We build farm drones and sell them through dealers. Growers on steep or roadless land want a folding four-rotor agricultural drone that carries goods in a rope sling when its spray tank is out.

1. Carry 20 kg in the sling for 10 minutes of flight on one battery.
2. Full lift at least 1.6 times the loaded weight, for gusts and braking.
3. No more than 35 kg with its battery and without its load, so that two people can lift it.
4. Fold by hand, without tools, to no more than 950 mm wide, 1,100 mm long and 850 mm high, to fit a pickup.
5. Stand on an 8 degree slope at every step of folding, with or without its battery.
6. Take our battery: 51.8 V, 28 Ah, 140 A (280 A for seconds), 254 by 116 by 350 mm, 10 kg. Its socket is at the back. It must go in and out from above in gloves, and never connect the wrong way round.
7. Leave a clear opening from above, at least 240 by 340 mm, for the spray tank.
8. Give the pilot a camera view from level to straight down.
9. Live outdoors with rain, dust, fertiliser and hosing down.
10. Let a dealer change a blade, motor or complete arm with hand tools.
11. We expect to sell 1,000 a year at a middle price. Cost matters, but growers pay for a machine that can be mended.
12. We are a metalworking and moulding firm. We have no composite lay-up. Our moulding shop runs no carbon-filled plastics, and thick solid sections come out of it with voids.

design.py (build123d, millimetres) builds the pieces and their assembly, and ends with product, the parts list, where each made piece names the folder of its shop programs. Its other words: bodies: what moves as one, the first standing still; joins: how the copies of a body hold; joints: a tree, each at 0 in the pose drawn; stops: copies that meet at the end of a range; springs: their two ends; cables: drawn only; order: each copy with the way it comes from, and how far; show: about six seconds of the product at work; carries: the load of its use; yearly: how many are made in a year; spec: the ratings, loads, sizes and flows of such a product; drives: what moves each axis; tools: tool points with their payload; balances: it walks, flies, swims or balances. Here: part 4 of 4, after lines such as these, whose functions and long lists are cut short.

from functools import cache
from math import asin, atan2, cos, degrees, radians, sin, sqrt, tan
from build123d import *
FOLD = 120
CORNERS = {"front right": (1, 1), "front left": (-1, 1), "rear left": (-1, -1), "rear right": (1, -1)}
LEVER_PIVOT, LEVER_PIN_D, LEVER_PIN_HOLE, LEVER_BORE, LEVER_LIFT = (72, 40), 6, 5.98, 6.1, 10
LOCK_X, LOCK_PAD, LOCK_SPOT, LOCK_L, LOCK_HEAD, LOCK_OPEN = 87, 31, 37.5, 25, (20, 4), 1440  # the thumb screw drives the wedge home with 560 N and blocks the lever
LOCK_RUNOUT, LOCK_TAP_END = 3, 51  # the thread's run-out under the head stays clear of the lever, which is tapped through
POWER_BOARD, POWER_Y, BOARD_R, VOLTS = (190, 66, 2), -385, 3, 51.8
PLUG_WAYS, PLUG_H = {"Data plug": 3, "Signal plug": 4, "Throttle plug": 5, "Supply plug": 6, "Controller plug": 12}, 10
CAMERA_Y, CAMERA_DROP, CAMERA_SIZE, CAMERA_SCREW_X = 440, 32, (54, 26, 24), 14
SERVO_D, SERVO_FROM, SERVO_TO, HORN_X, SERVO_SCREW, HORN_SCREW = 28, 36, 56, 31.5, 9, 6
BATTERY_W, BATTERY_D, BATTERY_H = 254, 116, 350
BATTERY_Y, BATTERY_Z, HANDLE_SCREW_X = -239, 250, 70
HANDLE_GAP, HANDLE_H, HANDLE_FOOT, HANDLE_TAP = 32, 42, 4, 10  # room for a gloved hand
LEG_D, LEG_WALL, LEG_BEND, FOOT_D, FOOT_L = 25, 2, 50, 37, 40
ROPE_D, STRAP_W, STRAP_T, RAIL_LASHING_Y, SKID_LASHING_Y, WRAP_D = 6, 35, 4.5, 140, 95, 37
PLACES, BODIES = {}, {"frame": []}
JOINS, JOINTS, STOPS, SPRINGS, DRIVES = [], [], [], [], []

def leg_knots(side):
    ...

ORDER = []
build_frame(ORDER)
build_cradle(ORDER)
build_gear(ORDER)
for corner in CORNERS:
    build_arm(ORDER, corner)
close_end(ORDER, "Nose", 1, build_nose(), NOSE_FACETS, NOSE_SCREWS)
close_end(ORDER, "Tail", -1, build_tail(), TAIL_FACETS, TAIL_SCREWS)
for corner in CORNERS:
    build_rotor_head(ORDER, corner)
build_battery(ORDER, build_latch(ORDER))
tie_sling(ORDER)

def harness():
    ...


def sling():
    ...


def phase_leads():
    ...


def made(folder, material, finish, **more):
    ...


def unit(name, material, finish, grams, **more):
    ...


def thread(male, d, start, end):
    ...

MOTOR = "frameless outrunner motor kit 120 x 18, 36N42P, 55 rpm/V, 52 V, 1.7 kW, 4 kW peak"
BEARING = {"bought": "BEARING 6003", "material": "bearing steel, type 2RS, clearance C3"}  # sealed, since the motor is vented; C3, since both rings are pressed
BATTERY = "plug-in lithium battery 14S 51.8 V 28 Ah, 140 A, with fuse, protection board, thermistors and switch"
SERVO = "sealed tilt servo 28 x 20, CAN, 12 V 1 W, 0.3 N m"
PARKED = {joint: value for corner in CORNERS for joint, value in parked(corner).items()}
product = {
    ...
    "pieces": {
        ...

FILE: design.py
        "Latch spring": made("latch_spring", "stainless steel 304", "stainless steel"),
        "Guard ring": made("guard_ring", "rubber EPDM", "black rubber"),
        "Motor mount": made("motor_mount", "aluminium A380", "black paint"),
        "Controller cover": made("controller_cover", "aluminium A380", "black paint"),
        "Stator carrier": made("stator_carrier", "aluminium A380", "black paint"),
        "Motor bell": made("motor_bell", "aluminium A380", "black paint"),
        "Motor shaft": made("motor_shaft", "stainless steel 420", "stainless steel"),
        "Shaft retainer": made("shaft_retainer", "stainless steel 303", "stainless steel"),
        "Inner spacer": made("inner_spacer", "aluminium 6061-T6", "aluminium"),
        "Outer spacer": made("outer_spacer", "aluminium 6061-T6", "aluminium"),
        "Rotor plate": made("rotor_plate", "aluminium 7075-T6", "black anodised"),
        "Anticlockwise blade": made("anticlockwise_blade", "PA6-GF30", "#1f2628 plastic"),
        "Clockwise blade": made("clockwise_blade", "PA6-GF30", "#1f2628 plastic"),
        "Anticlockwise spar": made("anticlockwise_spar", "PA6-GF30", "#1f2628 plastic"),
        "Clockwise spar": made("clockwise_spar", "PA6-GF30", "#1f2628 plastic"),
        "Nose tray": made("nose_tray", "PA6-GF30", "black plastic"),
        "Tail tray": made("tail_tray", "PA6-GF30 V0", "black plastic"),
        "Nose gasket": made("nose_gasket", "foam", "black foam"),
        "Tail gasket": made("tail_gasket", "foam", "black foam"),
        "Nose cover": made("nose_cover", "ASA", "#7f8ba3 plastic"),
        "Tail cover": made("tail_cover", "ASA", "#7f8ba3 plastic"),
        "Camera bracket": made("camera_bracket", "aluminium 5052-H32", "black anodised"),
        "Camera cradle": made("camera_cradle", "aluminium 5052-H32", "black anodised"),
        "Power board": made("power_board", "FR4", "green plastic"),
        "Signal board": made("signal_board", "FR4", "green plastic"),
        "Screw M6x60": {"bought": "ISO4762 M6x60", "finish": "stainless steel"},
        "Screw M6x16": {"bought": "ISO4762 M6x16", "finish": "stainless steel"},
        "Screw M5x80": {"bought": "ISO4762 M5x80", "finish": "stainless steel"},
        "Screw M5x70": {"bought": "ISO4762 M5x70", "finish": "stainless steel"},
        "Screw M5x40": {"bought": "ISO4762 M5x40", "finish": "stainless steel"},
        "Screw M5x20": {"bought": "ISO4762 M5x20", "finish": "stainless steel"},
        "Screw M5x16": {"bought": "ISO4762 M5x16", "finish": "stainless steel"},
        "Screw M4x16": {"bought": "ISO4762 M4x16", "finish": "stainless steel"},
        "Screw M4x12": {"bought": "ISO4762 M4x12", "finish": "stainless steel"},
        "Screw M3x8": {"bought": "ISO4762 M3x8", "finish": "stainless steel"},
        "Screw M5x50": {"bought": "ISO7380 M5x50", "finish": "stainless steel"},
        "Screw M5x45": {"bought": "ISO7380 M5x45", "finish": "stainless steel"},
        "Screw M3x5": {"bought": "ISO7380 M3x5", "finish": "stainless steel"},
        "Screw 4.2x13": {"bought": "TAPPING 4.2x13", "finish": "stainless steel"},
        "Screw 2.9x9.5": {"bought": "TAPPING 2.9x9.5", "finish": "stainless steel"},
        "Locknut M5": {"bought": "ISO7040 M5", "finish": "stainless steel"},
        "Locknut M8": {"bought": "ISO7040 M8", "finish": "stainless steel"},
        "Antenna nut": {"bought": "ISO4035 M6"},
        "Washer M5": {"bought": "ISO7089 M5", "finish": "stainless steel"},
        "Washer M8": {"bought": "ISO7089 M8", "material": "hardened steel 300 HV", "finish": "zinc flake steel"},  # the narrow shoulder of each blade bolt seats on one
        "Bearing outer ring": BEARING,
        "Bearing inner ring": BEARING,
        "Circlip": unit("bore circlip DIN 472 35 x 1.5, groove 37 x 1.6", "spring steel", "blackened spring steel", 3.3, flexible=True),
        "Catch pin": unit("hardened dowel pin 10 m6 x 80, stainless C1, ISO 8734", "hardened stainless steel 420, 50 HRC", "stainless steel", 49),
        "Lever pin": unit("hardened dowel pin 6 m6 x 20, stainless C1, ISO 8734", "hardened stainless steel 420, 50 HRC", "stainless steel", 4.4),
        "Hinge bush": unit("flanged plain bush 12 x 14 x 9, flange 20, plastic", "filled pa6 with solid lubricant", "dark grey plastic", 0.8),
        "Lock screw": unit("knurled thumb screw M5 x 25, low, head 20 x 4, DIN 653, fully threaded, with a nylon locking patch", "stainless steel 303", "blackened stainless steel", 13, threads=[thread(True, 5, (0, 0, -LOCK_RUNOUT), (0, 0, -LOCK_L))]),
        "Blade bolt": unit("shoulder screw 10 x 30, M8, ISO 7379, 12.9, zinc flake, h8 as coated", "alloy steel 12.9", "zinc flake steel", 32.7, threads=[thread(True, 8, (0, 0, -2.8), (0, 0, -13))]),
        "Blade bush": unit("wrapped composite bush 10 x 12 x 15", "mild steel strip with sintered bronze and PTFE lining", "tin-plated steel", 3.9),
        "Blade washer": unit("plastic washer M10, 10.5 x 40 x 2, wide, nylon", "pa66", "black nylon", 2.7),
        "Disc spring": unit("disc spring DIN 2093 B, 20 x 10.2 x 0.8, 748 N, stainless", "stainless spring steel 301", "stainless steel", 1.5, flexible=True),
        "Rotor spacer": unit("aluminium round spacer M5 x 25, plain, outside 10", "aluminium", "black anodised", 3.8),
        "Grommet": unit("rubber grommet, blind, for a 25 mm hole, 25 x 19, 2 mm panel", "rubber", "black rubber", 3.3, flexible=True),
        "Phase grommet": unit("silicone membrane grommet for an 8 mm hole, bore 5, flange 11, 2.5 mm panel", "silicone rubber", "black rubber", 0.5, flexible=True),
        "Cable bush": unit("ribbed push-in cable bush for a 25 mm hole, bore 23, 9.5 long, nylon", "pa66", "black plastic", 1.1),
        "Rail bush": unit("ribbed push-in cable bush for a 25 mm hole in thin sheet, bore 23, nylon", "pa66", "black plastic", 0.5),
        "Conduit": unit("oval PVC conduit 29 x 11, cut to length", "PVC", "white plastic", 55),
        "Arm tube": unit("roll-wrapped carbon tube 50 x 46, cut to length and drilled", "carbon fibre composite", "#17191b plastic", 278),
        "Stator": unit(MOTOR, "electrical steel", "dark grey steel", 432),
        "Winding": unit(MOTOR, "copper", "copper", 278),
        "Magnet ring": unit(MOTOR, "steel with neodymium magnets", "black paint", 378),
        "Motor controller": unit("potted sensorless motor controller, 14S, 60 A, 120 A peak, PWM and CAN", "aluminium", "black anodised", 150),
        "Battery": unit(BATTERY, "lithium pouch cells in an aluminium case", "#93a6b0 paint", 9900, threads=[thread(False, 4, (s * HANDLE_SCREW_X, 0, BATTERY_H), (s * HANDLE_SCREW_X, 0, BATTERY_H - HANDLE_TAP)) for s in (1, -1)]),
        "Battery handle": unit("moulded carrying handle, supplied with the pack", "PA6", "black plastic", 78),
        "Battery bumper": unit("moulded corner bumper, supplied with the pack", "PA6", "#46555c plastic", 25),
        "Battery socket": unit("blade socket for drone batteries, 8 blades and two guide posts on a floating insert, 80 V 300 A", "PA66 with gilt copper blades", "black plastic", 160),
        "Arm plug": unit("XT90 board socket with its plug, 45 A, 90 A peak", "PA66 with gilt brass contacts", "yellow plastic", 15),
        "Main plug": unit("8 mm power socket with its insulated plug, 150 A, 300 A peak", "gilt copper", "orange plastic", 20),
        "Return plug": unit("8 mm power pin with its insulated socket, 150 A, 300 A peak", "gilt copper", "black plastic", 20),  # of the other gender, so that the leads can't be crossed
        **{name: unit(f"JST XA {ways}-way header with its latching plug, 3 A", "PA66", "white plastic", round(0.3 * ways, 1)) for name, ways in PLUG_WAYS.items()},
        "Power coupler": unit("5.5 mm bullet plug and socket in locking sleeves, 80 A, 150 A peak", "gilt brass in PA66", "black plastic", 7),  # plus and minus face opposite ways
        "Throttle coupler": unit("sealed, keyed 8 mm snap-in plug and socket, 5-way, 3 A", "TPU", "black plastic", 4),
        "Phase coupler": unit("4 mm bullet plug and socket in insulating sleeves, 60 A, 100 A peak", "gilt brass in PA66", "black plastic", 2.5),
        "Flight controller": unit("flight controller with damped IMUs, barometer and compass, two CAN buses, PWM, two supply inputs, 5 V 3 W", "PC", "black plastic", 85),
        "Radio link": unit("2.4 GHz control and video link, 12 V 4 W", "PC", "black plastic", 40),
        "Satellite receiver": unit("dual-antenna RTK receiver, CAN, 12 V 1 W", "PC", "black plastic", 35),
        "Front radar": unit("77 GHz obstacle radar, CAN, 12 V 2.5 W", "PC", "black plastic", 60),
        "Ground radar": unit("24 GHz altitude radar, CAN, 12 V 1.5 W", "PC", "black plastic", 55),
        "Satellite antenna": unit("helical GNSS antenna 30 x 48, self-adhesive base", "ABS", "black plastic", 25),
        "Whip antenna": unit("2.4 GHz whip antenna with M6 bulkhead stud", "ABS", "black plastic", 35, threads=[thread(True, 6, (0, 0, 0), (0, 0, 9))]),
        "Servo case": unit(SERVO, "aluminium", "black anodised", 28, threads=[thread(False, 3, (SERVO_TO, s * SERVO_SCREW, 0), (SERVO_TO - 6, s * SERVO_SCREW, 0)) for s in (1, -1)]),
        "Servo output": unit(SERVO, "aluminium", "aluminium", 5, threads=[thread(False, 3, (HORN_X, s * HORN_SCREW, 0), (HORN_X + 4.2, s * HORN_SCREW, 0)) for s in (1, -1)]),
        "Camera": unit("sealed pilot camera with two lamps, 12 V 3 W", "aluminium", "black anodised", 55, threads=[thread(False, 3, (s * CAMERA_SCREW_X, 0, -12), (s * CAMERA_SCREW_X, 0, -6)) for s in (1, -1)]),
        "Rail lashing": unit("polyester webbing band 35 x 1.5, three turns, 0.7 m", "fabric", "#d81e3c fabric", 25, flexible=True),
        "Leg lashing": unit("braided polyester rope 6 mm, 0.6 m", "polyester rope", "#d81e3c fabric", 16),
        "Leg wrap": unit("self-adhesive foam tape 50 x 3, wound on", "foam", "white foam", 12),
    },
    "bodies": BODIES,
    "joins": JOINS,
    "joints": JOINTS,
    "stops": STOPS,
    "springs": SPRINGS,
    "drives": DRIVES,
    "tools": [{"on": "Right hoop-1", "at": [0, SKID_LASHING_Y, FOOT_D / 2], "payload_kg": 20}],
    "balances": True,
    # 51.8 V: battery, 140 A (280 A for seconds) > blade socket > two 25 mm2 leads > power board
    #   > an XT90 plug, an 8 mm2 pair and two couplers to each motor controller (26 A hovering, 65 A peak) > three phase leads with couplers to its winding.
    # 12 V: fused 20 W converter on the power board > supply cable in the left rail > signal board > a resettable fuse each for radio (0.75 A), receiver, radars, camera and servo (0.5 A), 1.1 A in all.
    # 5 V, 0.6 A: the flight controller alone, from a fused converter of its own on the power board; its second input has a standby converter on the signal board.
    # Each motor controller has its own PWM throttle wire, and a CAN bus of the four alone (250 kbit/s) as standby. A second bus joins sensors, servo and battery.
    # The cores of each grey cable, as many as its plug has ways, are drawn as one
    # Thin black cables are coaxial: three antennas and the video. In the frame all cables lie in conduits, bushes and grommets, which the couplers pass one by one.
    # From rail to tube the three cables of an arm share a braided sleeve, which is left out
    # The motors are sensorless and have no brake. They stop on the radio's disarm command or when both PWM and CAN time out; the battery's own switch cuts the supply.
    "cables": harness() + phase_leads() + sling(),
    "order": ORDER,
    "show": [
        {"move": {**{f"{c} rotor": 1440 + PARKED[f"{c} rotor"] for c in CORNERS}, "camera tilt": -80}, "seconds": 3},
        {"move": {joint: value for joint, value in PARKED.items() if "blade" in joint}, "seconds": 0.8},
        {"move": {f"{c} lock": LOCK_OPEN for c in CORNERS}, "seconds": 0.4},
        {"move": {f"{c} latch": LEVER_LIFT for c in CORNERS}, "seconds": 0.2},
        # The front arms fold first and open last: so it stands on a slope of 10 degrees at each step, and of 9 without its battery.
        *[{"move": {f"{end} {hand} fold": FOLD}, "seconds": 0.6} for end in ("front", "rear") for hand in ("right", "left")],
    ],
    "carries": [{"on": ["Right hoop-1", "Left hoop-1"], "newtons": 200}],
    "spec": {"grams": 30000, "volts": VOLTS, "watts": 6000, "run_hours": 0.17,
             # Under 20 kg the cross ropes sag 10 degrees, and pull each skid inward.
             "loads": [{"on": f"{hand} hoop-1", "newtons": 570, "way": [-side * 0.985, 0, -0.174], "at": tuple(leg_knots(side)[1].position)} for side, hand in ((1, "Right"), (-1, "Left"))]},
}
